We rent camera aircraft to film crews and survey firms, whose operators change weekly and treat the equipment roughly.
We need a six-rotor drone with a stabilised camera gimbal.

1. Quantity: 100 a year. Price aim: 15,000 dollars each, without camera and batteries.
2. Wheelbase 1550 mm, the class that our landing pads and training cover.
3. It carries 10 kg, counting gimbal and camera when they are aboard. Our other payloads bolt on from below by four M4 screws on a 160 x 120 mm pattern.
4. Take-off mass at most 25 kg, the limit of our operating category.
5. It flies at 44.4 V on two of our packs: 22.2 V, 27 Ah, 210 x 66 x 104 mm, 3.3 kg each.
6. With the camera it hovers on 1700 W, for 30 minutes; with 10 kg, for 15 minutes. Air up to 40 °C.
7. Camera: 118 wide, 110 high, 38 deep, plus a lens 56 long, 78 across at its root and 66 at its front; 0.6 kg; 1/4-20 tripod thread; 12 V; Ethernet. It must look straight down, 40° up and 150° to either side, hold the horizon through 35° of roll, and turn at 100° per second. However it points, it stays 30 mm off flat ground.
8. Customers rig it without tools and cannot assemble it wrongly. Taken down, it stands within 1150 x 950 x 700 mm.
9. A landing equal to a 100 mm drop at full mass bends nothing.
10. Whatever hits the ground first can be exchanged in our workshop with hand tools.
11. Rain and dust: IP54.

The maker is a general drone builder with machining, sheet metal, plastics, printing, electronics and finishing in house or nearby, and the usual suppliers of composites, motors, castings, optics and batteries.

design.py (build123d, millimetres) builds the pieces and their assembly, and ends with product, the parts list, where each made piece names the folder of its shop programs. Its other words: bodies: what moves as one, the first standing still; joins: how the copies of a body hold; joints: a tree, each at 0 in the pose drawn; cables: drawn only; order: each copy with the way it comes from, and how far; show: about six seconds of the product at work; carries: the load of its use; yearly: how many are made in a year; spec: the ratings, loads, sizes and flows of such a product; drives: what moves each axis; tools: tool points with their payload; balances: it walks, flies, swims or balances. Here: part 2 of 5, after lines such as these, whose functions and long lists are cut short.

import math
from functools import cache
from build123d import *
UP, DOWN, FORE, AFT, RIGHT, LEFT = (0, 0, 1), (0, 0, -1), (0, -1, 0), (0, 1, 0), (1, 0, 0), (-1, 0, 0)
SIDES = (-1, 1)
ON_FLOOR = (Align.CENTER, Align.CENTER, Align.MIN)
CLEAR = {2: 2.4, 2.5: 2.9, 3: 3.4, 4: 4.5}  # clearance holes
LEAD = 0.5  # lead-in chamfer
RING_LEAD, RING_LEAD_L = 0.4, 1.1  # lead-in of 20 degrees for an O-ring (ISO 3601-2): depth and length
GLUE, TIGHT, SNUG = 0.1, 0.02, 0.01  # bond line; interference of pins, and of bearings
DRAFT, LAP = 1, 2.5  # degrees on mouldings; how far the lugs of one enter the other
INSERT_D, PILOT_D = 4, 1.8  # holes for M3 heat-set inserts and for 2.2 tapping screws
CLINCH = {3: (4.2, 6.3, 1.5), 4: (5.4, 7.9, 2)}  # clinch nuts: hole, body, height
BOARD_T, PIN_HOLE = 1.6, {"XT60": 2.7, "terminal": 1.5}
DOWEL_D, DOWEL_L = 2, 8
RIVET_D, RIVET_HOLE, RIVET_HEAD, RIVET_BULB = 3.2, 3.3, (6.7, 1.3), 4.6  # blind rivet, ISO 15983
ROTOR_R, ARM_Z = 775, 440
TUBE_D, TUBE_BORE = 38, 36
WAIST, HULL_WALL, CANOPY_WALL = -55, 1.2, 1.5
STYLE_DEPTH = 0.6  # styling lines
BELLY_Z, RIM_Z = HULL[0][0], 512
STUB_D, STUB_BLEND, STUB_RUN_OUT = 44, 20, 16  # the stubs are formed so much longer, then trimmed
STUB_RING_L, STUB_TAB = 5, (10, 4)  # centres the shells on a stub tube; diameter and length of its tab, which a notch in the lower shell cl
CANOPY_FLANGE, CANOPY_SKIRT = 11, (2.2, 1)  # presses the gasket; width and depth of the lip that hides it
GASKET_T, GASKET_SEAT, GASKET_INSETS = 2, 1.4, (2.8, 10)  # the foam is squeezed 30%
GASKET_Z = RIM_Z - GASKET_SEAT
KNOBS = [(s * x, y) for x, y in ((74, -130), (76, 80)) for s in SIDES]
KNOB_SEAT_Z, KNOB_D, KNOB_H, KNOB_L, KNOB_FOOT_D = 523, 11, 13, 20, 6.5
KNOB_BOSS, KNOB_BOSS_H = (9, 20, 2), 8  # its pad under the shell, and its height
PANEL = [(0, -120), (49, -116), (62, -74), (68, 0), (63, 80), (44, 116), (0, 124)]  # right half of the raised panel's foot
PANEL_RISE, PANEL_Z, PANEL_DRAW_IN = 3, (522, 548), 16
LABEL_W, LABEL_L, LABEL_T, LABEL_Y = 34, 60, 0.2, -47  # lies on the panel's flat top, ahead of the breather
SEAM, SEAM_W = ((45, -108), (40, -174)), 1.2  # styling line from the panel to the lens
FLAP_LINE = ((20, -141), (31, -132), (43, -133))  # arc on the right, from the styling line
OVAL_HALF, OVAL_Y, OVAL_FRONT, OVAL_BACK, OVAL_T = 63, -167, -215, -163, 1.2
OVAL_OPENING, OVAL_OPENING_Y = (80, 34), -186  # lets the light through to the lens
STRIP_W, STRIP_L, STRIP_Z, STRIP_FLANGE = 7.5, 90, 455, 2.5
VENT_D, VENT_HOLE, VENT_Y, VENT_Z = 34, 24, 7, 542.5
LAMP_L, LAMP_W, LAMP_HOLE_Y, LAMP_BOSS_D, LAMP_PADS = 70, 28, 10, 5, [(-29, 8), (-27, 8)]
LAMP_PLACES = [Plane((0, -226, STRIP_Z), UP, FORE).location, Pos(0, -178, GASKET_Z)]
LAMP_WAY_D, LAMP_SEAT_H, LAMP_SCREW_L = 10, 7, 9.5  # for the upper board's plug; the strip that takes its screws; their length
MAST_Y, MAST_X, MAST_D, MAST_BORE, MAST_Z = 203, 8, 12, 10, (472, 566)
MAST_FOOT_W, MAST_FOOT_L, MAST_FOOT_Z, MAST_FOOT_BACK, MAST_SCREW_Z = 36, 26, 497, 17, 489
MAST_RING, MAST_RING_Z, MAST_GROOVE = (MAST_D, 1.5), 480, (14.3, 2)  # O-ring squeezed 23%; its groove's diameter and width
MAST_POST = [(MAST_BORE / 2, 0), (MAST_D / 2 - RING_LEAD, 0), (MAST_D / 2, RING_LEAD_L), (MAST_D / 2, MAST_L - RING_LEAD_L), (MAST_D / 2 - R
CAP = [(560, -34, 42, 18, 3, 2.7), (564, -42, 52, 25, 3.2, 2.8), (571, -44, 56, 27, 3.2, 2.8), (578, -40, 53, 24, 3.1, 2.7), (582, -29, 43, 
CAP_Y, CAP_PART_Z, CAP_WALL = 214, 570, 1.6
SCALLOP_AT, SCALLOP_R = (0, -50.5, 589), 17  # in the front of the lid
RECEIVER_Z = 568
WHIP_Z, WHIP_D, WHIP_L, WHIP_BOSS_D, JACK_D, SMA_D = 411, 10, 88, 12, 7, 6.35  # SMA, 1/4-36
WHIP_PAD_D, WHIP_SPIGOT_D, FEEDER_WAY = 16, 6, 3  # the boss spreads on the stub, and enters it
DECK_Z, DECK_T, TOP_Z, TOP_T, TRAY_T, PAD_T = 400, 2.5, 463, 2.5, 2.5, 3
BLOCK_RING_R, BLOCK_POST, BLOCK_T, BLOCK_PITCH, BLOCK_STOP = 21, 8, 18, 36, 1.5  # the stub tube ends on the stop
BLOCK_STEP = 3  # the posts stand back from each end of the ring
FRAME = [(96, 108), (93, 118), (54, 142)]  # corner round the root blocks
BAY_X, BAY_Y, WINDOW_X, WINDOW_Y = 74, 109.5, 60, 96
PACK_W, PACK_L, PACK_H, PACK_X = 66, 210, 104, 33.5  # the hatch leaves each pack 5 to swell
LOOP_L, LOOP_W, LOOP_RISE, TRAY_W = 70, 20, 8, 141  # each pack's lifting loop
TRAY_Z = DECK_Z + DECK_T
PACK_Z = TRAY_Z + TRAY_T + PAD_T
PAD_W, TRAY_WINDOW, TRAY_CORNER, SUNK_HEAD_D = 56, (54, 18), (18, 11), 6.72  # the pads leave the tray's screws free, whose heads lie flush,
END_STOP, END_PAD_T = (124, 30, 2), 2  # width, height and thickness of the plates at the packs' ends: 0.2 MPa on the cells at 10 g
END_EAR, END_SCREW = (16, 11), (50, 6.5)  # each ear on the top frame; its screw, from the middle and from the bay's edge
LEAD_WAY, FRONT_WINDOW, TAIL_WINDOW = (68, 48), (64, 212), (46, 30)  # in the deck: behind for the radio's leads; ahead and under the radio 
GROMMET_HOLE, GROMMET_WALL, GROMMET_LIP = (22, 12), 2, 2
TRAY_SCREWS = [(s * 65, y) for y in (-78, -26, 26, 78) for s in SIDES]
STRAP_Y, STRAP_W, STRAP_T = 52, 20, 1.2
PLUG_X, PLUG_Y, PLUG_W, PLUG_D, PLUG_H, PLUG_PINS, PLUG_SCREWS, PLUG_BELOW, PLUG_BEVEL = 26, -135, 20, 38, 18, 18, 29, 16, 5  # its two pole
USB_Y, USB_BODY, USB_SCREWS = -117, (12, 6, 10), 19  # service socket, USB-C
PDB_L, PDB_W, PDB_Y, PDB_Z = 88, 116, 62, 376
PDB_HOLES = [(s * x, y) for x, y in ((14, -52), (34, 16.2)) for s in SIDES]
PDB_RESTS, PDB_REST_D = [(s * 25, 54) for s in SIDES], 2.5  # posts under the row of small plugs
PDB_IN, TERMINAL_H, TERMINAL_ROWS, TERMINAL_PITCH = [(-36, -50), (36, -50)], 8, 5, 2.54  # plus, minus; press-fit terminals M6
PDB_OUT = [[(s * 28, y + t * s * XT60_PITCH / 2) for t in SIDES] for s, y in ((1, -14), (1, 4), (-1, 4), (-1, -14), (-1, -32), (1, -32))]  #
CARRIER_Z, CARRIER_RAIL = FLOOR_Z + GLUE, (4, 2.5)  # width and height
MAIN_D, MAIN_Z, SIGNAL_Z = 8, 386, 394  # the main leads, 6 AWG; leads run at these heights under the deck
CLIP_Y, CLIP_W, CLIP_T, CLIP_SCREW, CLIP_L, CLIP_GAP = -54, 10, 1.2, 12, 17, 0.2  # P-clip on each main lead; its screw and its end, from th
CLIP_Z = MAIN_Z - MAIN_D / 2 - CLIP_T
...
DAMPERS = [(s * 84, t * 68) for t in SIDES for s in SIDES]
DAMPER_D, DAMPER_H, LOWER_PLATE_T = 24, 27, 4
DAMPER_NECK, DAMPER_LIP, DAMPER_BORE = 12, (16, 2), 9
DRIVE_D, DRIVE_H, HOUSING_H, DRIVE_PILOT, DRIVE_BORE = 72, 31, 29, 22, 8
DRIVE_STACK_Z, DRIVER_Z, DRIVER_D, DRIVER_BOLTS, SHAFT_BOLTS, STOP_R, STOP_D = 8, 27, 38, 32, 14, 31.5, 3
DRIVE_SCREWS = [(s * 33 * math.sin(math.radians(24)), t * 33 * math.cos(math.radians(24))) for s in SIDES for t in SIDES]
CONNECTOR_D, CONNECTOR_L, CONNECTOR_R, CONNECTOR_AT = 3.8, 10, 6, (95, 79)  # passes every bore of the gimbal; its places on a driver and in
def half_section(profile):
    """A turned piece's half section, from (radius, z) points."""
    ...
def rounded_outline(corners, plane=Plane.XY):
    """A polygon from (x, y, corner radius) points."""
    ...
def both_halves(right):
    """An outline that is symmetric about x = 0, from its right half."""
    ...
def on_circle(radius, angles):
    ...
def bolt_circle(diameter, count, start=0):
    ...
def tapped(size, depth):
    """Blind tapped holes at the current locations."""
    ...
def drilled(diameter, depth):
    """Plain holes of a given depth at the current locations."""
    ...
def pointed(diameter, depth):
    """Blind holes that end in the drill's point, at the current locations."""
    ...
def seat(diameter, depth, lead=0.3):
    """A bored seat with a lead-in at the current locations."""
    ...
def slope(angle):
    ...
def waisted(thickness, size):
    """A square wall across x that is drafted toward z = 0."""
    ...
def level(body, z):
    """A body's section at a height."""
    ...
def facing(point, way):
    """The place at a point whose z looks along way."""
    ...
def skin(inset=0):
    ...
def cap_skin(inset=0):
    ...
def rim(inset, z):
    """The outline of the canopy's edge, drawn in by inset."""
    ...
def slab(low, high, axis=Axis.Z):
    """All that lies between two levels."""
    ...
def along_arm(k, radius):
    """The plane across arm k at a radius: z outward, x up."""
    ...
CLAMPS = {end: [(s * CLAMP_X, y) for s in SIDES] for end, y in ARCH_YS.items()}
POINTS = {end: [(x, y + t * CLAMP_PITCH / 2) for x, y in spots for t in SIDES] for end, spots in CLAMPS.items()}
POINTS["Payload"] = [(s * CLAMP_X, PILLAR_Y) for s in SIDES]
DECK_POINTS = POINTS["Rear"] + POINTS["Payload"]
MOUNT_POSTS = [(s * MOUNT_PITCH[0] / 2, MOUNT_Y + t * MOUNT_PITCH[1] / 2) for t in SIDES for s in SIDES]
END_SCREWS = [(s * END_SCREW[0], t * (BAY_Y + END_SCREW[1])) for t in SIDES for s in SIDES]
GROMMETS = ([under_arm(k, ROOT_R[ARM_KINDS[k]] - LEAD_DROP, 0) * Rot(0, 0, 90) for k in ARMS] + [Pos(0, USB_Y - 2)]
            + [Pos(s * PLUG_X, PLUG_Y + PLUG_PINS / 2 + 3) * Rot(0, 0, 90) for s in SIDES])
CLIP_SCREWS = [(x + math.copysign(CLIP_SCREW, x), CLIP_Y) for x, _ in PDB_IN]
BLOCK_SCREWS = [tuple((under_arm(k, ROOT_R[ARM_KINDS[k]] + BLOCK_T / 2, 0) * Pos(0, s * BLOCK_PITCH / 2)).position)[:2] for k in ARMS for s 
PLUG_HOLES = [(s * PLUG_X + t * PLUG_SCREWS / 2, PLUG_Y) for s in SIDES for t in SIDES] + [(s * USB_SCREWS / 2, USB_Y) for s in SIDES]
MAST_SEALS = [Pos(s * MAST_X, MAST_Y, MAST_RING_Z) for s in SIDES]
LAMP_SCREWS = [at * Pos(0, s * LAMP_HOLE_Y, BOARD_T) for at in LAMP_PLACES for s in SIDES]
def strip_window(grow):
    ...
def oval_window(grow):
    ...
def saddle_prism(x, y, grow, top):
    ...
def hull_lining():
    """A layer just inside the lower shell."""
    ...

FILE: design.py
def make_stub_ring():
    """z along the arm, 0 at the stub's end; x up"""
    with BuildPart() as ring:
        with Locations((0, 0, -STUB_RING_L)):
            Cylinder(STUB_D / 2 - HULL_WALL - GLUE, STUB_RING_L, align=ON_FLOOR)
        with Locations(facing((0, 0, STUB_TAB[0] / 2 - STUB_TAB[1]), LEFT)):
            Cylinder(STUB_TAB[0] / 2, STUB_D, align=ON_FLOOR)
        Cylinder(STUB_D / 2, STUB_RING_L, align=(Align.CENTER, Align.CENTER, Align.MAX), mode=Mode.INTERSECT)
        drilled(TUBE_D + 2 * GLUE, STUB_RING_L)
        with Locations((-CLOCK_R, 0)):  # notch for the socket's dowel
            Box(6, DOWEL_D + GLUE, 2 * (DOWEL_L - CLOCK_SEAT), mode=Mode.SUBTRACT)
    return ring.part


@cache
def make_right_gear_saddle():
    """Passes a window in the lower shell, and cradles the stub tube; only its foot is seen."""
    (x, y), (foot, shoulder, top), seat_z = CLAMPS["Front"][1], SADDLE_Z, POINT_Z + POINT_L["Front"]
    tube = along_arm(5, Vector(x, y).dot(along_arm(5, 0).z_dir))
    with BuildPart() as saddle:
        add(saddle_prism(x, y, 0, shoulder))
        add(hull_lining() & saddle_prism(x, y, SADDLE_FLANGE, top))  # flange, bonded from inside
        with Locations(tube):
            Cylinder(STUB_D / 2 - HULL_WALL - 2 * GLUE, SADDLE_L)
            Cylinder(TUBE_D / 2 + GLUE, 2 * SADDLE_L, mode=Mode.SUBTRACT)
        add(slab(top, top + STUB_D), mode=Mode.SUBTRACT)
        with Locations(*[facing((px, py, foot), DOWN) for px, py in POINTS["Front"][2:]]):
            seat(POINT_D + 2 * GLUE, seat_z - foot, LEAD)
        with Locations((x, y, top)):  # hollow between the hardpoints, and above them
            drilled(POINT_D - 1, top - foot - 2)
            with GridLocations(0, CLAMP_PITCH, 1, 2):
                drilled(POINT_D - 1, top - seat_z - 2)
    return saddle.part


def make_left_gear_saddle():
    return mirror(make_right_gear_saddle(), Plane.YZ)


def make_whip_boss():
    """x along the stub; z = 0 at the jack's face."""
    axis = ARM_Z - WHIP_Z
    with BuildPart() as boss:
        revolve(half_section([(0, 0), (WHIP_BOSS_D / 2, 0), (WHIP_BOSS_D / 2, 3), (WHIP_PAD_D / 2, 6), (WHIP_PAD_D / 2, 10), (0, 10)]), Axis.Z)
        with Locations(facing((0, 0, axis), RIGHT)):
            Cylinder(STUB_D / 2 + GLUE, 2 * WHIP_PAD_D, mode=Mode.SUBTRACT)
        Cylinder(WHIP_SPIGOT_D / 2, axis - STUB_D / 2 + HULL_WALL, align=ON_FLOOR)
        Cylinder(JACK_D / 2 + GLUE, 4.5, align=ON_FLOOR, mode=Mode.SUBTRACT)
        Hole(FEEDER_WAY / 2)
    return boss.part


def make_knob_boss():
    """Bonded under the upper shell's flange, against which the canopy's screw pulls it"""
    with BuildPart() as boss:
        with BuildSketch():
            RectangleRounded(*KNOB_BOSS[:2], 3)
        extrude(amount=-KNOB_BOSS[2])
        Cylinder(INSERT_D, KNOB_BOSS_H, align=(Align.CENTER, Align.CENTER, Align.MAX))
        drilled(INSERT_D, KNOB_BOSS_H)
    return boss.part


def make_lamp_seat():
    """Bonded under the shelf; takes the upper lamp board's screws"""
    with BuildPart() as strip:
        with BuildSketch():
            SlotCenterToCenter(2 * LAMP_HOLE_Y, LAMP_BOSS_D + 1, rotation=90)
        extrude(amount=-LAMP_SEAT_H)
        with GridLocations(0, 2 * LAMP_HOLE_Y, 1, 2):
            drilled(PILOT_D, LAMP_SEAT_H)
    return strip.part


def make_board_carrier():
    """Bonded on the hull's floor, which it stiffens: the distribution board's bosses, the flight controller's fence, and a boss for each main lead's clip"""
    holes, rests = ([(x, PDB_Y + y) for x, y in spots] for spots in (PDB_HOLES, PDB_RESTS))
    room, (wide, high) = (FC_L + 2 * FENCE_PLAY, FC_W + 2 * FENCE_PLAY), CARRIER_RAIL
    rail = both_halves([CLIP_SCREWS[1], (room[0] / 2 + 1, FC_Y), holes[1], holes[3], rests[1]])
    with BuildPart() as carrier:
        with BuildSketch(Plane.XY.offset(CARRIER_Z)):
            for a, b in zip(rail, rail[1:]):
                SlotCenterPoint((Vector(a) + Vector(b)) / 2, b, wide)
        extrude(amount=high)
        with BuildSketch(Plane.XY.offset(CARRIER_Z)):
            with Locations((0, FC_Y)):
                RectangleRounded(room[0] + 2 * FENCE_T, room[1] + 2 * FENCE_T, 4 + FENCE_T)
        extrude(amount=FENCE_H)
        with BuildSketch(Plane.XY.offset(CARRIER_Z)):
            with Locations((0, FC_Y)):
                RectangleRounded(*room, 4)
        extrude(amount=FENCE_H, mode=Mode.SUBTRACT)
        for spots, top, diameter in ((holes, PDB_Z, 2 * INSERT_D), (rests, PDB_Z, PDB_REST_D), (CLIP_SCREWS, CLIP_Z, CLIP_W)):
            with Locations(*[(x, y, top) for x, y in spots]):
                Cylinder(diameter / 2, top - CARRIER_Z, align=(Align.CENTER, Align.CENTER, Align.MAX))
                if diameter > INSERT_D:
                    drilled(INSERT_D, top - CARRIER_Z)
    return carrier.part


def mast_block(grow):
    with BuildPart() as block:
        with BuildSketch(Plane.XY.offset(MAST_Z[0] - 2 - grow)):
            with Locations((0, MAST_Y + MAST_FOOT_BACK - MAST_FOOT_L / 2)):
                RectangleRounded(MAST_FOOT_W + 2 * grow, MAST_FOOT_L + 2 * grow, 6 + grow)
        extrude(amount=MAST_FOOT_Z - MAST_Z[0] + 2 + 2 * grow)
    return block.part


def make_mast_foot():
    with BuildPart() as foot:
        add(mast_block(0))
        add((skin(HULL_WALL + GLUE) - skin(HULL_WALL + 2)) & mast_block(5))  # flange, bonded from inside
        with Locations(*[(s * MAST_X, MAST_Y, MAST_FOOT_Z) for s in SIDES]):
            seat(MAST_D + 0.2, MAST_FOOT_Z - MAST_Z[0], LEAD)
        with Locations(*MAST_SEALS):
            Cylinder(MAST_GROOVE[0] / 2, MAST_GROOVE[1], mode=Mode.SUBTRACT)
        with Locations((MAST_X, MAST_Y, MAST_FOOT_Z)):
            drilled(MAST_BORE, 30)
        with Locations(*[facing((s * MAST_X, MAST_Y + MAST_FOOT_BACK, MAST_SCREW_Z), AFT) for s in SIDES]):
            drilled(INSERT_D, 6)
            drilled(CLEAR[3], MAST_FOOT_BACK)
    return foot.part


def panel_body(draw_in):
    """A drafted prism on the raised panel's outline."""
    outlines = []
    for z, less in zip(PANEL_Z, (draw_in, draw_in + PANEL_DRAW_IN)):
        half, length = PANEL[3][0], PANEL[-1][1]
        corners = [(x * (1 - less / half), y * (1 - less / length), radius) for (x, y), radius in zip(PANEL[1:-1], (14, 120, 200, 40, 24))]
        outlines.append(rounded_outline(both_halves(corners), Plane.XY.offset(z)).faces()[0].outer_wire())
    return Solid.make_loft(outlines, ruled=True)


def make_canopy():
    with BuildPart() as canopy:
        add(skin() & slab(RIM_Z, RIM_Z + 50))
        for s in SIDES:  # styling lines
            line = rounded_outline([(s * (x + side * SEAM_W / 2), y, 0) for side, ends in ((1, SEAM), (-1, SEAM[::-1])) for x, y in ends], Plane.XY.offset(RIM_Z + 5))
            add(Solid.extrude(line.faces()[0], Vector(UP) * 40) - skin(STYLE_DEPTH), mode=Mode.SUBTRACT)
        with BuildSketch(Plane.XY.offset(RIM_Z + 5), mode=Mode.PRIVATE) as flap:
            with BuildLine() as arc:
                ThreePointArc(*FLAP_LINE)
            SlotArc(arc.wire(), SEAM_W)
        add(Solid.extrude(flap.sketch.faces()[0], Vector(UP) * 40) - skin(STYLE_DEPTH - GLUE), mode=Mode.SUBTRACT)
        add(skin(-PANEL_RISE) & panel_body(0))
        add(skin(CANOPY_WALL) & slab(RIM_Z + 2, RIM_Z + 50), mode=Mode.SUBTRACT)
        add(skin(CANOPY_WALL - PANEL_RISE) & panel_body(3), mode=Mode.SUBTRACT)
        extrude(rim(CANOPY_FLANGE, RIM_Z - 1), amount=3.2, dir=UP, mode=Mode.SUBTRACT)
        extrude(rim(2 * GLUE, RIM_Z) - rim(CANOPY_SKIRT[0], RIM_Z), amount=CANOPY_SKIRT[1], dir=DOWN)
        with Locations(*[(x, y, KNOB_SEAT_Z) for x, y in KNOBS]):
            Cylinder(5, KNOB_SEAT_Z - RIM_Z, align=(Align.CENTER, Align.CENTER, Align.MAX))
            Cylinder(KNOB_FOOT_D / 2, KNOB_SEAT_Z - GASKET_Z, align=(Align.CENTER, Align.CENTER, Align.MAX))  # foot, which stands on the shell's lug
            Cylinder(4.2, 10, align=ON_FLOOR, mode=Mode.SUBTRACT)
            drilled(CLEAR[3] + 0.2, 15)
        with Locations((0, VENT_Y, VENT_Z)):  # seat of the breather
            Cylinder(VENT_D / 2 + 2, 2, align=(Align.CENTER, Align.CENTER, Align.MAX))
            Cylinder(VENT_D / 2 + 0.3, 5, align=ON_FLOOR, mode=Mode.SUBTRACT)
            drilled(VENT_HOLE, 6)
        add((skin(OVAL_T / 2) - skin(OVAL_T + 2)) & oval_window(2))  # ledge for the lens
        add(oval_window(0) - skin(OVAL_T + GLUE), mode=Mode.SUBTRACT)
        with BuildSketch(Plane.XY.offset(RIM_Z + 1)):
            with Locations((0, OVAL_OPENING_Y)):
                SlotOverall(*OVAL_OPENING)
        extrude(amount=30, mode=Mode.SUBTRACT)
    return canopy.part


def make_oval_lens():
    with BuildPart() as lens:
        add(skin() & oval_window(-0.2))
        add(skin(OVAL_T), mode=Mode.SUBTRACT)
    return lens.part


def make_strip_lens():
    with BuildPart() as lens:
        add(skin(-0.4) & strip_window(-0.2))
        add(skin(HULL_WALL + GLUE) & strip_window(STRIP_FLANGE))  # flange, bonded from inside
        add(skin(HULL_WALL + 1.8), mode=Mode.SUBTRACT)
    return lens.part


def make_lamp_bracket():
    """Holds the nose lamp's board; its two legs are bonded to the shell beside the lens"""
    with BuildPart() as bracket:
        with Locations(LAMP_PLACES[0] * Pos(0, 0, BOARD_T + 2)):
            with Locations((0, -LAMP_HOLE_Y), (0, LAMP_HOLE_Y)):
                Box(16, LAMP_BOSS_D + 1, 30, align=ON_FLOOR)
            with Locations((-6.5, 0), (6.5, 0)):
                Box(3, 2 * LAMP_HOLE_Y, 4, align=ON_FLOOR)
        with Locations(*LAMP_SCREWS[:2]):
            Cylinder(LAMP_BOSS_D / 2, 2, align=ON_FLOOR)
            Cylinder(PILOT_D / 2, LAMP_SCREW_L, align=ON_FLOOR, mode=Mode.SUBTRACT)
        add(skin(HULL_WALL + GLUE), mode=Mode.INTERSECT)
    return bracket.part


def make_canopy_gasket():
    with BuildPart() as gasket:
        extrude(rim(GASKET_INSETS[0], 0), amount=GASKET_T, dir=UP)
        extrude(rim(GASKET_INSETS[1], 0), amount=GASKET_T, dir=UP, mode=Mode.SUBTRACT)
        with Locations(*[(x, y, 0) for x, y in KNOBS[:2]]):
            Hole(KNOB_FOOT_D / 2 + 0.3)  # the seal passes outside the canopy's feet
    return gasket.part


def make_vent():
    with BuildPart() as vent:
        revolve(half_section([(0, 2), (VENT_D / 2 - 2, 1.8), (VENT_D / 2, 1), (VENT_D / 2, 0), (VENT_HOLE / 2 - GLUE, 0), (VENT_HOLE / 2 - GLUE, -4), (10, -4), (10, 0), (0, 0)]), Axis.Z)
    return vent.part


def make_warning_label():
    with BuildPart() as label:
        with BuildSketch():
            RectangleRounded(LABEL_W, LABEL_L, 3)
        extrude(amount=LABEL_T)
    return label.part


def make_antenna_base():
    with BuildPart() as base:
        add(cap_skin() & slab(0, CAP_PART_Z))
        add(cap_skin(CAP_WALL), mode=Mode.SUBTRACT)
        with BuildSketch(Plane.XY.offset(RECEIVER_Z)):  # sockets for the posts; the receiver sits on them
            with Locations((0, MAST_Y - CAP_Y)):
                SlotCenterToCenter(2 * MAST_X, MAST_D + 4)
        extrude(amount=CAP[0][0] - RECEIVER_Z - 2)
        with Locations(*[(s * MAST_X, MAST_Y - CAP_Y, MAST_Z[1]) for s in SIDES]):
            drilled(MAST_D + 2 * GLUE, 10)
            Hole(MAST_BORE / 2, 4)
    return base.part


def make_antenna_lid():
    ring = lambda inset: level(cap_skin(inset), CAP_PART_Z) - level(cap_skin(CAP_WALL + 1.8), CAP_PART_Z)
    with BuildPart() as lid:
        add(cap_skin() & slab(CAP_PART_Z, CAP_PART_Z + 20))
        add(cap_skin(CAP_WALL) - Solid.make_sphere(SCALLOP_R + CAP_WALL).translate(SCALLOP_AT), mode=Mode.SUBTRACT)
        with Locations(SCALLOP_AT):
            Sphere(SCALLOP_R, mode=Mode.SUBTRACT)
        extrude(ring(CAP_WALL / 2), amount=1.5, dir=UP)
        extrude(ring(CAP_WALL + 0.6), amount=1.5, dir=DOWN)  # locating lip
    return lid.part


def make_tube(outer, bore, length):
    with BuildPart() as tube:
        with BuildSketch():
            Circle(outer / 2)
            Circle(bore / 2, mode=Mode.SUBTRACT)
        extrude(amount=length)
    return tube.part


def make_mast_post():
    """Either end may go first through the seal in the foot."""
    with BuildPart() as post:
        revolve(half_section(MAST_POST), Axis.Z)
    return post.part


def make_whip():
    with BuildPart() as whip:
        r = WHIP_D / 2
        revolve(half_section([(0, -7.5), (SMA_D / 2, -7.5), (SMA_D / 2, 0), (r + LEAD, 0), (r + LEAD, -10), (r, -11), (r, -24), (r - LEAD, -24), (r - LEAD, -25), (r, -25),
                              (r - LEAD, -WHIP_L), (0, -WHIP_L)]), Axis.Z)
        fillet(whip.edges().filter_by(GeomType.CIRCLE).sort_by(Axis.Z)[0], 4)
    return whip.part


def make_whip_jack():
    with BuildPart() as jack:
        Cylinder(JACK_D / 2, 4, align=ON_FLOOR)
        with BuildSketch():
            RegularPolygon(4.5, 6, major_radius=False)
        extrude(amount=-1.5)
        Cylinder(SMA_D / 2, 8, align=(Align.CENTER, Align.CENTER, Align.MAX))
    return jack.part


def frame_outline(nose, tail):
    """Deck or top frame, with their own ends as (x, y) corners."""
    corners = [*nose, *[(x, -y) for x, y in reversed(FRAME)], *FRAME, *tail]
    return rounded_outline(both_halves([(x, y, 5) for x, y in corners]))


def make_deck():
    with BuildPart() as deck:
        extrude(frame_outline([(34, -148)], [(36, 146), (32, RADIO_Y + RADIO_W / 2 + 3)]), amount=DECK_T)
        with BuildSketch() as window:
            Rectangle(2 * WINDOW_X, 2 * WINDOW_Y)
            Rectangle(*FRONT_WINDOW)
            with Locations((0, WINDOW_Y)):
                Rectangle(*LEAD_WAY)
            with Locations((0, RADIO_Y + 1)):
                Rectangle(*TAIL_WINDOW)
            with Locations((0, -STRAP_Y), (0, STRAP_Y)):
                Rectangle(2 * PACK_X + PACK_W + 5, STRAP_W + 4)
            fillet(window.vertices(), 3)
            with Locations(*GROMMETS):
                SlotOverall(*GROMMET_HOLE)
        extrude(amount=DECK_T, mode=Mode.SUBTRACT)
        with Locations(*BLOCK_SCREWS, *MOUNT_POSTS):
            Hole(CLEAR[4] / 2)
        for size, spots in ((3, TRAY_SCREWS + RADIO_SCREWS), (4, DECK_POINTS)):
            with Locations(*spots):
                Hole(CLINCH[size][0] / 2)
    return deck.part


def make_top_frame():
    with BuildPart() as frame:
        extrude(frame_outline([(42, PLUG_Y - PLUG_D / 2 - 6)], []), amount=TOP_T)
        with BuildSketch():
            RectangleRounded(2 * BAY_X, 2 * BAY_Y, 8)
            with Locations(*[(s * PLUG_X, PLUG_Y) for s in SIDES]):
                RectangleRounded(PLUG_W + 0.6, PLUG_D + 0.6, 1)
            with Locations((0, USB_Y)):
                RectangleRounded(USB_BODY[0] + 0.6, USB_BODY[1] + 0.6, 1)
            with Locations((0, RADIO_SCREWS[0][1])):
                SlotOverall(70, 12)
        extrude(amount=TOP_T, mode=Mode.SUBTRACT)
        with Locations(*BLOCK_SCREWS):
            Hole(CLEAR[4] / 2)
        with Locations(*PLUG_HOLES):
            Hole(2.5 / 2)
        with Locations(*END_SCREWS):
            Hole(3 / 2)
    return frame.part


def make_battery_tray():
    (side, end), (across, along) = (TRAY_W / 2, PACK_L / 2), TRAY_CORNER
    with BuildPart() as tray:
        with BuildSketch():
            add(rounded_outline(both_halves([(side - across, -end, 4), (side, along - end, 4), (side, end - along, 4), (side - across, end, 4)])))
            with GridLocations(2 * PACK_X + PACK_W + 10, 2 * STRAP_Y, 2, 2):  # notches for the straps
                RectangleRounded(10, STRAP_W + 4, 1.5, mode=Mode.SUBTRACT)
            with Locations(GROMMETS[0], GROMMETS[3]):  # and for the grommets
                SlotOverall(*[size + 2 * GROMMET_LIP + 2 for size in GROMMET_HOLE], mode=Mode.SUBTRACT)
            with GridLocations(2 * PACK_X - 5, 26, 2, 7):
                RectangleRounded(*TRAY_WINDOW, 5, mode=Mode.SUBTRACT)
        extrude(amount=TRAY_T)
        with Locations(*[(x, y, TRAY_T) for x, y in TRAY_SCREWS]):
            CounterSinkHole(CLEAR[3] / 2, SUNK_HEAD_D / 2, counter_sink_angle=90)
    return tray.part


def make_pack_stop():
    """Lines one end of the bay; origin at the middle of the top frame's upper edge, the packs toward -y."""
    (wide, high, thick), (ear_w, ear_l), ears = END_STOP, END_EAR, [(s * END_SCREW[0], 0, 0) for s in SIDES]
    rise = (high - TOP_T) / 2
    with BuildPart() as stop:
        with BuildSketch(Plane.XZ):
            with Locations((0, -TOP_T / 2)):
                RectangleRounded(wide, high, 4)
        extrude(amount=thick)
        with Locations(*ears):
            Box(ear_w, ear_l, thick, align=(Align.CENTER, Align.MIN, Align.MIN))
        for x in [x + s * (ear_w - thick) / 2 for x, _, _ in ears for s in SIDES]:  # ribs
            extrude(rounded_outline([(0, thick, 0), (ear_l, thick, 0), (0, rise - 2, 0)], Plane.YZ.offset(x)), amount=thick / 2, both=True)
        with Locations(*[(x, END_SCREW[1], thick) for x, _, _ in ears]):
            drilled(CLEAR[3], thick)
    return stop.part


def make_stop_pad():
    with BuildPart() as pad:
        with BuildSketch():
            RectangleRounded(*END_STOP[:2], 4)
        extrude(amount=END_PAD_T)
    return pad.part


def make_deck_grommet():
    (long, wide), lip = GROMMET_HOLE, GROMMET_LIP
    with BuildPart() as grommet:
        for grow, low, high, mode in ((lip, -lip, 0, Mode.ADD), (0, 0, DECK_T, Mode.ADD), (lip, DECK_T, DECK_T + lip, Mode.ADD), (-GROMMET_WALL, -lip, DECK_T + lip, Mode.SUBTRACT)):
            with BuildSketch(Plane.XY.offset(low)):
                SlotOverall(long + 2 * grow, wide + 2 * grow)
            extrude(amount=high - low, mode=mode)
        for rims in (0, -1):
            fillet(grommet.edges().group_by(Axis.Z)[rims], 0.8)
    return grommet.part


def make_lead_clip():
    """The lead runs along y above the origin; the screw is at +x."""
    loop, bend, upper = (MAIN_D + CLIP_T) / 2, 1 + CLIP_T / 2, 1.5 * CLIP_T + CLIP_GAP
    centre = loop + CLIP_T / 2
    fall = math.asin((centre - upper - bend) / (loop + bend))
    knee = (loop + bend) * math.cos(fall)
    with BuildPart() as clip:
        with BuildLine(Plane.XZ) as path:
            Line((CLIP_L, CLIP_T / 2), (0, CLIP_T / 2))
            CenterArc((0, centre), loop, -90, -270 - math.degrees(fall))
            CenterArc((knee, upper + bend), bend, 180 - math.degrees(fall), 90 + math.degrees(fall))
            Line((knee, upper), (CLIP_L, upper))
        with BuildSketch(Plane((CLIP_L, 0, CLIP_T / 2), AFT, LEFT)):
            Rectangle(CLIP_W, CLIP_T)
        sweep(path=path.line)
        with Locations((CLIP_SCREW, 0)):
            Hole(4.4 / 2)
        fillet(clip.edges().filter_by(Axis.Z).group_by(Axis.X)[-1], 0.4 * CLIP_W)
    return clip.part


def make_payload_post():
    with BuildPart() as post:
        Cylinder(MOUNT_D / 2, MOUNT_L, align=(Align.CENTER, Align.CENTER, Align.MAX))
        with Locations((0, 0, 0), facing((0, 0, -MOUNT_L), DOWN)):
            drilled(4, MOUNT_TAP)
    return post.part


def make_battery_pad():
    with BuildPart() as pad:
        with BuildSketch():
            RectangleRounded(PAD_W, PACK_L - 14, 6)
        extrude(amount=PAD_T)
    return pad.part


def make_controller_pad():
    with BuildPart() as pad:
        with BuildSketch():
            RectangleRounded(FC_L - 4, FC_W - 4, 4)
        extrude(amount=FC_PAD)
    return pad.part

def make_root_block():
    """z along the arm, x up."""
    top, bottom = TOP_Z - ARM_Z, TRAY_Z - ARM_Z
    with BuildPart() as block:
        with BuildSketch(Plane.XY.offset(BLOCK_STEP)) as outline:  # a ring between two posts
            Circle(BLOCK_RING_R)
            with Locations(*[((top + bottom) / 2, s * BLOCK_PITCH / 2) for s in SIDES]):
                Rectangle(top - bottom, BLOCK_POST)
            fillet([v for v in outline.vertices() if abs(v.X) < BLOCK_RING_R and abs(v.Y) > 1], 3.2)
        extrude(amount=BLOCK_T - 2 * BLOCK_STEP)
        Cylinder(BLOCK_RING_R, BLOCK_T, align=ON_FLOOR)
        with Locations((0, 0, BLOCK_T)):
            seat(TUBE_D + 2 * GLUE, BLOCK_T - BLOCK_STOP, LEAD)
            drilled(TUBE_BORE - 1, BLOCK_T)
        with Locations(*[facing((x, s * BLOCK_PITCH / 2, BLOCK_T / 2), way) for x, way in ((top, RIGHT), (bottom, LEFT)) for s in SIDES]):
            tapped(4, 9)
    return block.part


def make_hardpoint(end):
    with BuildPart() as point:
        revolve(half_section(hardpoint_profile(end)), Axis.Z)
        if end == "Front":
            with Locations(facing((0, 0, -POINT_PILOT_L), DOWN)):
                tapped(4, POINT_TAP)
    return point.part


def hardpoint_profile(end):
    r, pilot, top, bore = POINT_D / 2, POINT_PILOT_D / 2, POINT_L[end], 0 if end == "Front" else CLEAR[4] / 2
    deep, wide = POINT_KEY
    foot = [(bore, 0)] if end == "Payload" else [(bore, -POINT_PILOT_L), (pilot - LEAD, -POINT_PILOT_L), (pilot, LEAD - POINT_PILOT_L), (pilot, 0)]
    keys = [(x, height + z) for height in POINT_KEYS[end] for x, z in ((r, 0), (r - deep, 0), (r - deep, wide), (r, wide))]
    hollow = [(POINT_BORE / 2, top), (POINT_BORE / 2, POINT_BORE_Z[end]), (bore, POINT_BORE_Z[end] - 0.6 * (POINT_BORE / 2 - bore))]
    return [*foot, (r - 0.2, 0), (r, 0.2), *keys, (r, top - LEAD), (r - LEAD, top), *hollow]


def make_front_hardpoint():
    return make_hardpoint("Front")


def make_rear_hardpoint():
    return make_hardpoint("Rear")


def make_payload_hardpoint():
    return make_hardpoint("Payload")


# ================================================================ boards and electric units
def make_distribution_board():
    with BuildPart() as board:
        with BuildSketch():
            RectangleRounded(PDB_L, PDB_W, 4)
        extrude(amount=BOARD_T)
        with Locations(*PDB_HOLES):
            Hole(3.2 / 2)
        with Locations(*[spot for pair in PDB_OUT for spot in pair]):
            Hole(PIN_HOLE["XT60"] / 2)
        with Locations(*PDB_IN):
            with GridLocations(TERMINAL_PITCH, TERMINAL_PITCH, TERMINAL_ROWS, TERMINAL_ROWS):
                Hole(PIN_HOLE["terminal"] / 2)
    return board.part


def make_lamp_board():
    with BuildPart() as board:
        with BuildSketch():
            RectangleRounded(LAMP_L, LAMP_W, 2)
        extrude(amount=BOARD_T)
        with Locations((0, -LAMP_HOLE_Y), (0, LAMP_HOLE_Y)):
            Hole(2.7 / 2)
    return board.part


def make_speed_controller():
    with BuildPart() as board:
        Cylinder(ESC_D / 2, BOARD_T, align=ON_FLOOR)
        with Locations(*bolt_circle(ESC_BOLTS, 3, ESC_TURN)):
            Hole(3.2 / 2)
    return board.part


def make_thermal_pad():
    """Lies under the whole board but for its lamp."""
    with BuildPart() as pad:
        with BuildSketch():
            Circle(THERMAL_D / 2)
            Circle(LENS_HOLE / 2, mode=Mode.SUBTRACT)
            with PolarLocations(ESC_BOLTS / 2 + 3, 3):
                SlotCenterToCenter(6, BOARD_WASHER[0] + 0.4, mode=Mode.SUBTRACT)
        extrude(amount=THERMAL_T)
    return pad.part


def make_battery():
    with BuildPart() as pack:
        with BuildSketch():
            RectangleRounded(PACK_W, PACK_L, 7)
        extrude(amount=PACK_H)
        fillet(pack.edges().group_by(Axis.Z)[-1], 3)
        with BuildSketch(Plane.YZ):  # webbing loop, lying slack
            with Locations((0, PACK_H)):
                Ellipse(LOOP_L / 2, LOOP_RISE)
                Ellipse(LOOP_L / 2 - 3, LOOP_RISE - STRAP_T, mode=Mode.SUBTRACT)
        extrude(amount=LOOP_W / 2, both=True)
    return pack.part


def make_strap():
    low, high = TRAY_Z, PACK_Z + PACK_H
    with BuildPart() as strap:
        with BuildSketch(Plane.XZ):
            with Locations((0, (low + high) / 2)):
                RectangleRounded(2 * (PACK_X + STRAP_T) + PACK_W, high - low + 2 * STRAP_T, 1.5)
                Rectangle(2 * PACK_X + PACK_W, high - low, mode=Mode.SUBTRACT)
        extrude(amount=STRAP_W / 2, both=True)
    return strap.part


def plug_nose(grow=0):
    """The outline in which plug and socket mate, one way only: the corners beside the plus pole, at +y, are bevelled."""
    x, y = (PLUG_W - 2 + grow) / 2, (PLUG_D - 2 + grow) / 2
    return rounded_outline(both_halves([(x, -y, 1), (x, y - PLUG_BEVEL, 0), (x - PLUG_BEVEL, y, 0)]))


def make_battery_socket():
    with BuildPart() as socket:
        with BuildSketch():
            RectangleRounded(PLUG_W + 3, PLUG_D + 3, 2)
            SlotOverall(PLUG_SCREWS + 7, 7)
        extrude(amount=2)
        with BuildSketch():
            RectangleRounded(PLUG_W, PLUG_D, 1)
        extrude(amount=-PLUG_BELOW)
        with BuildSketch(Plane.XY.offset(2)):
            add(plug_nose())
        extrude(amount=-11, mode=Mode.SUBTRACT)
        with GridLocations(PLUG_SCREWS, 0, 2, 1):
            Hole(CLEAR[2.5] / 2)
    return socket.part


def make_battery_plug():
    with BuildPart() as plug:
        with BuildSketch():
            RectangleRounded(PLUG_W, PLUG_D, 2)
        extrude(amount=PLUG_H - 2)
        with BuildSketch():
            add(plug_nose(TIGHT))
        extrude(amount=-10)
    return plug.part


def make_service_socket():
    with BuildPart() as socket:
        with BuildSketch():
            SlotOverall(USB_SCREWS + 6, USB_BODY[1] + 2)
        extrude(amount=2)
        Box(*USB_BODY, align=(Align.CENTER, Align.CENTER, Align.MAX))
        with BuildSketch(Plane.XY.offset(2)):
            SlotOverall(8.4, 2.6)
        extrude(amount=-6.5, mode=Mode.SUBTRACT)
        with GridLocations(USB_SCREWS, 0, 2, 1):
            Hole(CLEAR[2.5] / 2)
    return socket.part


def make_lead_connector():
    """Plug and socket, mated."""
    with BuildPart() as connector:
        Cylinder(CONNECTOR_D / 2, CONNECTOR_L, align=ON_FLOOR)
        chamfer(connector.edges().filter_by(GeomType.CIRCLE), 0.3)
    return connector.part


def make_cased_unit(length, width, height, sockets):
    """An electronic unit in its case, with two rows of sockets in its lid."""
    with BuildPart() as unit:
        with BuildSketch():
            RectangleRounded(length, width, 4)
        extrude(amount=height)
        chamfer(unit.edges().group_by(Axis.Z)[-1], 1)
        with Locations((0, 0, height)):
            with GridLocations((length - 6) / sockets, width - 12, sockets, 2):
                Box(7, 4, 1, mode=Mode.SUBTRACT)
    return unit.part


def make_radio():
    with BuildPart() as radio:
        add(make_cased_unit(RADIO_L, RADIO_W, RADIO_H, 4))
        with BuildSketch():  # mounting flange
            with Locations((0, -RADIO_W / 2)):
                RectangleRounded(RADIO_L, 2 * RADIO_FLANGE[0], 2)
            with Locations(*[(x, y - RADIO_Y) for x, y in RADIO_SCREWS]):
                Circle(CLEAR[3] / 2, mode=Mode.SUBTRACT)
        extrude(amount=RADIO_FLANGE[1])
    return radio.part


def make_receiver():
    with BuildPart() as receiver:
        Box(32, 46, 3, align=ON_FLOOR)
        with Locations((0, 0, 3)):
            Box(25, 25, 4, align=ON_FLOOR)  # patch antenna
    return receiver.part


def make_payload_socket():
    with BuildPart() as socket:
        revolve(half_section([(0, 6), (5, 6), (5, 1.5), (8, 1.5), (8, 0), (PAYLOAD_D / 2, 0), (PAYLOAD_D / 2, -10), (0, -10)]), Axis.Z)
    return socket.part


def make_payload_plug():
    with BuildPart() as plug:
        revolve(half_section([(0, -10), (PAYLOAD_D / 2, -10), (PAYLOAD_D / 2, -4), (8, -4), (8, -12), (7, -13), (7, -25), (6, -26), (0, -26)]), Axis.Z)
        with Locations(facing((0, 0, -19), FORE)):
            Cylinder(4.5, 12, align=ON_FLOOR)
    return plug.part


def make_driver():
    """Parts toward -z; the encoder chip lies beside the cable hole."""
    with BuildPart() as driver:
        Cylinder(DRIVER_D / 2, BOARD_T, align=(Align.CENTER, Align.CENTER, Align.MAX))
        with Locations((0, 0, -BOARD_T)):
            with PolarLocations(13.5, 3, 60):
                Box(6, 7, 2.4)
            with Locations((6.2, 0)):
                Box(3, 3, 1.6)
        Hole(DRIVE_BORE / 2)
        with Locations(*bolt_circle(DRIVER_BOLTS, 3)):
            Hole(CLEAR[2] / 2)
    return driver.part


# ================================================================ arms
def keyway(low, high, play=0):
    """The slot in a connector's seat, or less its play the connector's rib."""
    with BuildPart(mode=Mode.PRIVATE) as slot:
        with Locations((0, 0, low)):
            Box(KEYWAY_R - play, KEYWAY_W - play, high - low, align=(Align.MIN, Align.CENTER, Align.MIN))
    return slot.part


def make_arm_socket():
    with BuildPart() as socket:
        revolve(half_section(SOCKET), Axis.Z)
        with Locations(*on_circle(KEY_R, KEY_ANGLES)):
            pointed(KEY_D + 0.1, BLANK_L)
        with Locations(facing((-CLOCK_R, 0, -SOCKET_FLANGE), DOWN)):
            drilled(DOWEL_D - TIGHT, CLOCK_SEAT)
        with Locations((-VENT_R, 0, RECEPTACLE_Z)):
            drilled(VENT_BORE, RECEPTACLE_Z - SOCKET_SEAT_Z)
        add(keyway(SOCKET_SEAT_Z, RECEPTACLE_Z), mode=Mode.SUBTRACT)
    return socket.part


def make_arm_spigot():
    with BuildPart() as spigot:
        revolve(half_section(SPIGOT), Axis.Z)
        with Locations(*[facing((x, y, 0), DOWN) for x, y in on_circle(KEY_R, KEY_ANGLES)]):
            pointed(KEY_D - TIGHT, KEY_SEAT)
        with Locations(facing((-TUBE_D / 2, 0, SPIGOT_RIVET_Z), LEFT)):
            drilled(RIVET_HOLE, 5)
        add(keyway(-NOSE_L, PLUG_BACK_Z), mode=Mode.SUBTRACT)
    return spigot.part


def make_arm_tube(kind):
    """Its three rivet holes lie in one line underneath, and so set the motor upright to the keys."""
    with BuildPart() as tube:
        add(make_tube(TUBE_D, TUBE_BORE, ARM_L[kind]))
        with Locations(*[facing((-TUBE_D / 2, 0, z), LEFT) for z in (SPIGOT_RIVET_Z - SHOULDER_T, *(ARM_L[kind] + x - POD_STOP for x in POD_RIVETS))]):
            drilled(RIVET_HOLE, 3)
    return tube.part


def make_collar():
    with BuildPart() as collar:
        revolve(half_section(COLLAR), Axis.Z)
        with PolarLocations(COLLAR_D / 2 + FLUTE_D / 2 - FLUTE_DEPTH, FLUTES):
            Hole(FLUTE_D / 2)
    return collar.part


def make_arm_receptacle():
    with BuildPart() as receptacle:
        revolve(half_section([(0, -45.5), (14, -45.5), (14, RECEPTACLE_Z), (CONTACT_D / 2 - 0.05, RECEPTACLE_Z), (CONTACT_D / 2 - 0.05, -SOCKET_L), (0, -SOCKET_L)]), Axis.Z)
        add(keyway(-SOCKET_L, RECEPTACLE_Z, play=0.05))
        for x, y, d in CONTACTS:
            with Locations((x, y, -45.5)):
                seat(d, 8, LEAD)
    return receptacle.part


def make_arm_plug():
    with BuildPart() as plug:
        revolve(half_section([(0, -45.2), (14, -45.2), (14, -NOSE_L), (CONTACT_D / 2 - 0.05, -NOSE_L), (CONTACT_D / 2 - 0.05, PLUG_BACK_Z), (0, PLUG_BACK_Z)]), Axis.Z)
        add(keyway(-NOSE_L, PLUG_BACK_Z, play=0.05))
        for x, y, d in CONTACTS:
            with Locations((x, y, -52)):
                Cylinder(d / 2, 7, align=ON_FLOOR)
        chamfer(plug.edges().group_by(Axis.Z)[0], 0.4)
    return plug.part


def make_o_ring(bore, cord):
    with BuildPart() as ring:
        Torus((bore + cord) / 2, cord / 2)
    return ring.part


@cache
def pod_body(inset):
    """Round at the motor, flowing into the neck, and drafted both ways from the arm's level; the flanks are inset less ahead of the tube's stop."""
    high = POD_H - inset

    def flank(x, half, upper, lower):
        side = inset * (POD_FLANK / POD_WALL if x > POD_STOP else 1)
        return [(half - side - high * slope(DRAFT), -high, lower - side), (half - side, 0, 0), (half - side - high * slope(DRAFT), high, upper - side)]

    sections = [rounded_outline(both_halves(flank(*row)), Plane.YZ.offset(row[0])).faces()[0] for row in POD]
    with BuildPart() as body:
        revolve(rounded_outline([(0, -high, 0), *flank(*POD[0]), (0, high, 0)], Plane((0, 0, 0), FORE, LEFT)), Axis.Z, 180)
        loft(sections)
    return body.part


def pod_half(low, high):
    neck = POD[-1][0]
    with BuildPart() as half:
        add(pod_body(0) & slab(low, high))
        add(pod_body(POD_WALL), mode=Mode.SUBTRACT)
        add(Pos(POD_STOP + POD_RIB / 2 + POD_H * slope(DRAFT), 0, 0) * waisted(POD_RIB, 2 * POD_R) & pod_body(POD_WALL / 2) & slab(low, high))  # the tube stops on this rib
        add(Pos(neck - 1, 0, 0) * waisted(2, 2 * POD_R), mode=Mode.SUBTRACT)
        with Locations(facing((neck, 0, 0), LEFT)):
            drilled(TUBE_D + 2 * GLUE, POD_STOP - neck)
            drilled(TUBE_BORE - 3, POD_STOP - neck + 4)
    return half.part


def make_pod_top():
    with BuildPart() as top:
        add(pod_half(0, POD_H + 1))
        with Locations((0, 0, POD_H)):
            drilled(PLATE_SPIGOT + 2 * GLUE, POD_WALL + 1)
    return top.part


def make_pod_bottom():
    with BuildPart() as lugs:
        with Locations(*[(x, y, -POD_H) for x, y in on_circle(*POD_LUGS)]):
            Cone(POD_LUG_D / 2 + (POD_H + LAP) * slope(DRAFT), POD_LUG_D / 2, POD_H + LAP, align=ON_FLOOR)
    with BuildPart() as bottom:
        add(pod_half(-POD_H - 1, 0))
        add([lugs.part & pod_body(POD_WALL / 2) & slab(-POD_H, 0), lugs.part & pod_body(POD_WALL + GLUE) & slab(0, LAP)])
        with Locations(facing((0, 0, -POD_H), DOWN)):
            drilled(POD_MOUTH, POD_WALL + 1)
            Cone(POD_MOUTH / 2, POD_MOUTH / 2 + RING_LEAD, RING_LEAD_L, align=(Align.CENTER, Align.CENTER, Align.MAX), mode=Mode.SUBTRACT)
        with Locations(*[facing((x, 0, -POD_H), DOWN) for x in POD_RIVETS]):
            drilled(RIVET_HOLE, POD_WALL + 1)
    return bottom.part


def make_pod_cover():
    """The speed controller's heat sink."""
    with BuildPart() as cover:
        revolve(half_section(POD_COVER), Axis.Z)
        with BuildSketch(Plane.XY.offset(COVER_Z)):
            Circle(FIN_R[1] + 1)
            with PolarLocations(FIN_R[0], FINS, 180 / FINS):
                RectangleRounded(FIN_R[1], FIN_T, 0.7, align=(Align.MIN, Align.CENTER), mode=Mode.SUBTRACT)
        extrude(amount=-FIN_H, mode=Mode.SUBTRACT)
        with Locations(*[(x, y, COVER_Z) for x, y in bolt_circle(ESC_BOLTS, 3)]):
            Hole(CLEAR[3] / 2, 5)
        with Locations((-DRAIN_R, 0, COVER_Z)):
            Hole(DRAIN_D / 2, 5)
    return cover.part


def make_pod_lens():
    r, neck, top = POD_LENS_D / 2, LENS_HOLE / 2 - GLUE, COVER_FLOOR - GLUE
    with BuildPart() as lens:
        with BuildSketch(Plane.XZ):
            with BuildLine():
                Polyline((r, COVER_Z - 1), (r, COVER_Z), (neck, COVER_Z), (neck, top), (neck - 1.5, top), (neck - 1.5, COVER_Z), (0, COVER_Z), (0, COVER_Z - 3))
                TangentArc((0, COVER_Z - 3), (r, COVER_Z - 1), tangent=(1, 0))
            make_face()
        revolve(axis=Axis.Z)
    return lens.part


def make_lead_sleeve():
    """Grommet that seals round the motor's three leads and its sensor's."""
    with BuildPart() as sleeve:
        Cylinder(LEAD_HOLE / 2, GROMMET_L, align=ON_FLOOR)
        with Locations(*bolt_circle(PHASE_CIRCLE, 3)):
            Hole(PHASE_D / 2)
        with Locations((LEAD_R - PTC_LEAD_R, 0)):
            Hole(PTC_LEAD_D / 2)
    return sleeve.part


def make_winding_sensor():
    with BuildPart() as sensor:
        Box(*PTC_SIZE, align=(Align.CENTER, Align.CENTER, Align.MAX))
    return sensor.part


def make_motor_plate():
    pocket = arc_slot(*PLATE_POCKET)
    with BuildPart() as plate:
        revolve(half_section(MOTOR_PLATE), Axis.Z)
        with BuildSketch(Plane.XY.offset(PLATE_Z)):
            with PolarLocations(0, 3, 60):
                add(pocket)
        extrude(amount=POD_H - PLATE_T - PLATE_Z, mode=Mode.SUBTRACT)
        with PolarLocations(MOTOR_BOLTS / 2, 4):
            Hole(CLEAR[4] / 2, 50)
        with PolarLocations(ESC_BOLTS / 2, 3):
            Hole(3 / 2, 50)
        with Locations((-LEAD_R, 0)):
            Hole(LEAD_HOLE / 2, 50)
    return plate.part


def arc_slot(radii, arc):
    """A slot between two radii, about the x axis; its ends' centres lie arc degrees apart."""
    with BuildSketch() as slot:
        with BuildLine() as line:
            CenterArc((0, 0), sum(radii) / 2, -arc / 2, arc)
        SlotArc(line.wire(), radii[1] - radii[0])
    return slot.sketch


def fin_gap():
    """The room between two of the motor base's fins, about the x axis."""
    half = lambda x: x * slope(180 / BASE_FINS) - FIN_T / 2 / math.cos(math.pi / BASE_FINS)
    inner, outer = sum(PLENUM_R) / 2, BAFFLE_R + 4
    return rounded_outline([(inner, -half(inner), 0), (outer, -half(outer), 0), (outer, half(outer), 0), (inner, half(inner), 0)])


def base_airways():
    """Each as its name, its sketch, its angles and the height of its end."""
    return [("channel", fin_gap(), CHANNEL_ANGLES, BAFFLE_Z[0]), ("plenum", arc_slot(PLENUM_R, PLENUM_ARC), [0], PLENUM_Z),
            ("duct's mouth", arc_slot(DUCT_MOUTH_R, DUCT_ARC), DUCT_ANGLES, PLENUM_Z), ("duct", arc_slot(DUCT_R, DUCT_ARC), DUCT_ANGLES, VANE_Z[0])]


def make_motor_base():
    airways = base_airways()
    with BuildPart() as base:
        revolve(half_section(MOTOR_BASE), Axis.Z)
        for _, outline, angles, end in airways:
            with BuildSketch(Plane.XY.offset(POD_H)):
                with Locations(*[Rot(0, 0, angle) for angle in angles]):
                    add(outline)
            extrude(amount=end - POD_H, mode=Mode.SUBTRACT)
        with Locations(*[facing((x, y, POD_H), DOWN) for x, y in bolt_circle(MOTOR_BOLTS, 4)]):
            tapped(4, 9)
        with Locations((-LEAD_R, 0)):
            Hole(LEAD_HOLE / 2, 50)
    return base.part


def bell_hollow():
    """The room round the vanes."""
    with BuildSketch() as hollow:
        Circle(BELL_HOLLOW_R[1])
        Circle(BELL_HOLLOW_R[0], mode=Mode.SUBTRACT)
        with PolarLocations(VANE_R[0], VANES, 180 / VANES):
            Rectangle(VANE_R[1] - VANE_R[0], FIN_T, align=(Align.MIN, Align.CENTER), mode=Mode.SUBTRACT)
    return hollow.sketch


def make_motor_bell():
    with BuildPart() as bell:
        revolve(half_section(BELL), Axis.Z)
        with BuildSketch(Plane.XY.offset(VANE_Z[0])):
            add(bell_hollow())
        extrude(amount=VANE_Z[1] - VANE_Z[0], mode=Mode.SUBTRACT)
        with PolarLocations(PROP_BOLTS / 2, 4, 45):
            Hole(3 / 2, 50)
    return bell.part


def make_motor_shaft():
    with BuildPart() as shaft:
        revolve(half_section(MOTOR_SHAFT), Axis.Z)
    return shaft.part


def make_motor_spacer():
    with BuildPart() as spacer:
        revolve(half_section(MOTOR_SPACER), Axis.Z)
    return spacer.part


def make_propeller_cap():
    with BuildPart() as cap:
        revolve(half_section(PROP_CAP), Axis.Z)
        with PolarLocations(PROP_BOLTS / 2, 4, 45):
            Hole(CLEAR[3] / 2)
    return cap.part


def make_stator_stack():
    with BuildPart() as stack:
        with BuildSketch(Plane.XY.offset(STATOR_Z)):
            Circle(STATOR_D / 2)
            Circle(STATOR_BORE / 2, mode=Mode.SUBTRACT)
            with PolarLocations(STATOR_D / 2, SLOTS, 5):
                Rectangle(4, 1.5, mode=Mode.SUBTRACT)
                Rectangle(STATOR_D - 2 * COIL_GAP[0], COIL_GAP[1], mode=Mode.SUBTRACT)  # open between the coils
        extrude(amount=STATOR_T)
    return stack.part


def make_stator_windings():
    with BuildPart() as windings:
        for z in (STATOR_Z - 3, STATOR_Z + STATOR_T):
            with BuildSketch(Plane.XY.offset(z)):
                Circle(STATOR_D / 2 - 2)
                Circle(STATOR_D / 2 - 11, mode=Mode.SUBTRACT)
                with PolarLocations(STATOR_D / 2, SLOTS, 5):
                    Rectangle(STATOR_D - 2 * COIL_GAP[0], COIL_GAP[1], mode=Mode.SUBTRACT)
            extrude(amount=3)
    return windings.part


def make_magnet_ring():
    with BuildPart() as ring:
        with BuildSketch(Plane.XY.offset(STATOR_Z - 1)):
            Circle(MAGNET_D / 2)
            Circle(STATOR_D / 2 + AIR_GAP, mode=Mode.SUBTRACT)
            with PolarLocations(STATOR_D / 2, POLES):
                Rectangle(3, 0.8, mode=Mode.SUBTRACT)
        extrude(amount=STATOR_T + 2)
    return ring.part


def airfoil(radius, lead, trail, angle, thick):
    """A cambered section across the blade; the leading edge looks toward +y."""
    camber, points = min(angle, 10) / 250 * (lead - trail), []
    rise = Vector(0, 0, ROOT_RISE * (1 - math.exp(-(radius / ROOT_RUN) ** 2)) + radius * slope(CONING))
    for s, side in [(s, 1) for s in (1, 0.8, 0.55, 0.3, 0.12, 0.03)] + [(0, 0)] + [(s, -1) for s in (0.03, 0.12, 0.3, 0.55, 0.8, 1)]:
        half = thick * (1.3 * math.sqrt(s) * (1 - s)) + 0.25 * s
        points.append(Vector(radius, lead + s * (trail - lead), camber * (4 * s * (1 - s) - 0.7) + side * half).rotate(Axis.X, angle) + rise)
    return Wire([Edge.make_spline(points, parameters=list(range(len(points)))), Edge.make_line(points[-1], points[0])])


@cache
def make_ccw_propeller():
    blade = Solid.make_loft([airfoil(*row) for row in BLADE])
    with BuildPart() as propeller:
        Cylinder(PROP_HUB_D / 2 + 1, PROP_HUB_T)
        add([blade, blade.rotate(Axis.Z, 180)])
        Hole(10 / 2, PROP_HUB_T)  # pilot
        with PolarLocations(PROP_BOLTS / 2, 4, 45):
            Hole(3.1 / 2, PROP_HUB_T)
    return propeller.part


def make_cw_propeller():
    return mirror(make_ccw_propeller(), Plane.XZ)


# ================================================================ landing gear
def make_leg_arch():
    legs = [Pos(s * SKID_X, 0, -LEG_L) * Rot(0, -s * ARCH_SPLAY, 0) for s in SIDES]
    (foot_x, _, foot_z), (knee_x, _, knee_z) = ((legs[1] * Pos(0, 0, along)).position for along in (LEG_END, LEG_STRAIGHT))
    with BuildPart() as arch:
        with BuildLine(Plane.XZ):
            Line((-foot_x, foot_z), (-knee_x, knee_z))
            RadiusArc((-knee_x, knee_z), (-ARCH_FLAT, 0), ARCH_R)
            Line((-ARCH_FLAT, 0), (ARCH_FLAT, 0))
            RadiusArc((ARCH_FLAT, 0), (knee_x, knee_z), ARCH_R)
            Line((knee_x, knee_z), (foot_x, foot_z))
        with BuildSketch(Plane(legs[0]).offset(LEG_END)):
            Circle(ARCH_D / 2)
            Circle(ARCH_D / 2 - ARCH_WALL, mode=Mode.SUBTRACT)
        sweep()
        with Locations(*[leg * facing((-s * ARCH_D, 0, TEE_SCREW), (-s, 0, 0)) for s, leg in zip(SIDES, legs)]):
            drilled(CLEAR[3], ARCH_D)  # the tee's screw enters here
        with Locations(*[Rot(ARCH_LEAN, 0, 0) * facing((s * ARCH_PIN_X, ARCH_D, 0), AFT) for s in SIDES]):
            drilled(ARCH_PIN_D, 2 * ARCH_D)  # and the clamp's pin passes here
    return arch.part

def make_right_tee():
    """Skid along y; the leg leans toward +y and -x."""
    (above, below), collar = TEE_EAR, TEE_L / 2 - TEE_CLAMP_L
    with BuildPart() as tee:
        with Locations(Rot(90, 0, 0)):
            Cylinder(TEE_D / 2 - 1, TEE_L)
            with Locations((0, 0, (TEE_BAND - TEE_L) / 2), (0, 0, (TEE_L - TEE_BAND) / 2)):
                Cylinder(TEE_D / 2, TEE_BAND)
        with Locations(LEG):
            Cylinder(TEE_NECK_D / 2, TEE_TOP, align=ON_FLOOR)
            with Locations((0, 0, TEE_TOP - TEE_BAND)):
                Cylinder(TEE_NECK_D / 2 + 1, TEE_BAND, align=ON_FLOOR)
        with BuildSketch(Plane.YZ.rotated((0, -ARCH_SPLAY, 0))):  # gussets
            Polygon((-24, 8), (24, 8), (12, 32), (2, 32), align=None)
        extrude(amount=2, both=True)
        with Locations(LEG * facing((-TEE_NECK_D / 2 - 3, 0, TEE_SCREW), LEFT)):
            Cylinder(4.5, 8, align=(Align.CENTER, Align.CENTER, Align.MAX))
            drilled(INSERT_D, 4.5)
            drilled(CLEAR[3], 10)
        with BuildSketch(Plane.XY.offset(-TEE_SLIT / 2 - below)):  # the collar's ears
            with Locations(TEE_EAR_AT):
                SlotCenterPoint((3, 0), (0, 0), 2 * INSERT_D + 1)
        extrude(amount=below + TEE_SLIT + above)
        with Locations((*TEE_EAR_AT, TEE_SLIT / 2 + above)):
            drilled(CLEAR[3], above)
            with Locations((0, 0, -above)):
                drilled(INSERT_D, TEE_SLIT + below)
        with Locations((0, collar, 0)):  # its slit, and the cut that frees its lower half
            Box(TEE_D, TEE_CLAMP_L + 1, TEE_SLIT, align=(Align.MAX, Align.MIN, Align.CENTER), mode=Mode.SUBTRACT)
        with Locations((0, collar, TEE_SLIT / 2)):
            Box(2 * TEE_D, TEE_SLIT, TEE_D, align=(Align.CENTER, Align.CENTER, Align.MAX), mode=Mode.SUBTRACT)
        with Locations(LEG * Pos(0, 0, TEE_TOP)):
            seat(ARCH_D + 0.3, TEE_TOP - LEG_END, LEAD)
        with Locations(facing((0, TEE_L / 2, 0), AFT)):
            seat(SKID_D + 2 * GLUE, TEE_L, LEAD)
    return tee.part


def make_left_tee():
    return mirror(make_right_tee(), Plane.YZ)


def make_foot_sleeve():
    return make_tube(SLEEVE_D, SKID_D, SLEEVE_L)


def make_end_plug():
    with BuildPart() as plug:
        revolve(half_section(END_PLUG), Axis.Z)
        fillet(plug.edges().filter_by(GeomType.CIRCLE).sort_by(Axis.Z)[-1], END_PLUG_ROUND)
    return plug.part


def make_clamp_half():
    """z along the tube, y away from the split."""
    with BuildPart() as half:
        with BuildSketch():
            with Locations((0, (CLAMP_H + CLAMP_GAP) / 2)):
                RectangleRounded(CLAMP_L, CLAMP_H - CLAMP_GAP, 1.5)
            Circle(ARCH_D / 2, mode=Mode.SUBTRACT)
        extrude(amount=CLAMP_W / 2, both=True)
        with Locations(*[facing((s * CLAMP_PITCH / 2, CLAMP_H, 0), AFT) for s in SIDES]):
            drilled(POINT_PILOT_D + 0.1, CLAMP_SINK)
            drilled(CLEAR[4], CLAMP_H)
        with Locations(*[(0, 0, s * CLAMP_W / 2) for s in SIDES]):  # rebates for the arch's pin
            Box(CLAMP_L, ARCH_PIN_D + GLUE, 2 * ARCH_PIN_D, mode=Mode.SUBTRACT)
    return half.part


def make_gear_plate():
    with BuildPart() as plate:
        with BuildSketch():
            RectangleRounded(2 * CLAMP_X + CLAMP_W + 4, CLAMP_L + 4, 6)
            SlotOverall(2 * CLAMP_X - 30, CLAMP_L - 12, mode=Mode.SUBTRACT)
        extrude(amount=BELLY_PLATE_T)
        with GridLocations(2 * CLAMP_X, CLAMP_PITCH, 2, 2):
            Hole(POINT_PILOT_D / 2 + 0.15)
    return plate.part


# ================================================================ gimbal
def cross_outline(hub, arm, eye):
    """A hub with four arms that end in eyes at the dampers."""
    with BuildSketch() as cross:
        Circle(hub)
        for x, y in DAMPERS[2:]:
            Rectangle(2 * math.hypot(x, y), arm, rotation=math.degrees(math.atan2(y, x)))
        fillet([v for v in cross.vertices() if math.hypot(v.X, v.Y) < hub + 1 and abs(v.Y) > 1], 12)
        with Locations(*DAMPERS):
            Circle(eye)
    return cross.sketch


def make_upper_damping_plate():
    """Screwed to six hardpoints, two of them beside its rear eyes."""
    with BuildPart() as plate:
        with BuildSketch() as outline:
            add(cross_outline(42, 16, 12))
            add(rounded_outline(both_halves([(26, -72, 30), (46, -58, 20), (90, -70, 0), (91, -9, 0), (90, DAMPERS[-1][1], 0), (73, 60, 0), (73, -9, 8), (30, -9, 0)])))  # front deck and side rails
            corners = [outline.vertices().sort_by_distance((s * x, y, 0))[0] for s in SIDES for x, y in ((41, -9), (73, 49))]  # of the windows beside the rails
            fillet(corners, 5)
            with Locations(*[(s * 52, -25) for s in SIDES]):
                Circle(9, mode=Mode.SUBTRACT)
        extrude(amount=BELLY_PLATE_T)
        Hole(24)
        with Locations(*DAMPERS):
            Hole(DAMPER_NECK / 2)
        for end, diameter in (("Front", POINT_PILOT_D + 0.3), ("Payload", CLEAR[4])):
            with Locations(*[(x, y - GIMBAL_Y) for x, y in POINTS[end]]):
                Hole(diameter / 2)
    return plate.part


def make_lower_damping_plate():
    with BuildPart() as plate:
        extrude(cross_outline(40, 16, 13), amount=LOWER_PLATE_T)
        Hole(DRIVE_PILOT / 2)
        with Locations(*DAMPERS):
            Hole(DAMPER_NECK / 2)
        with Locations(*DRIVE_SCREWS):
            Hole(CLEAR[3] / 2)
    return plate.part
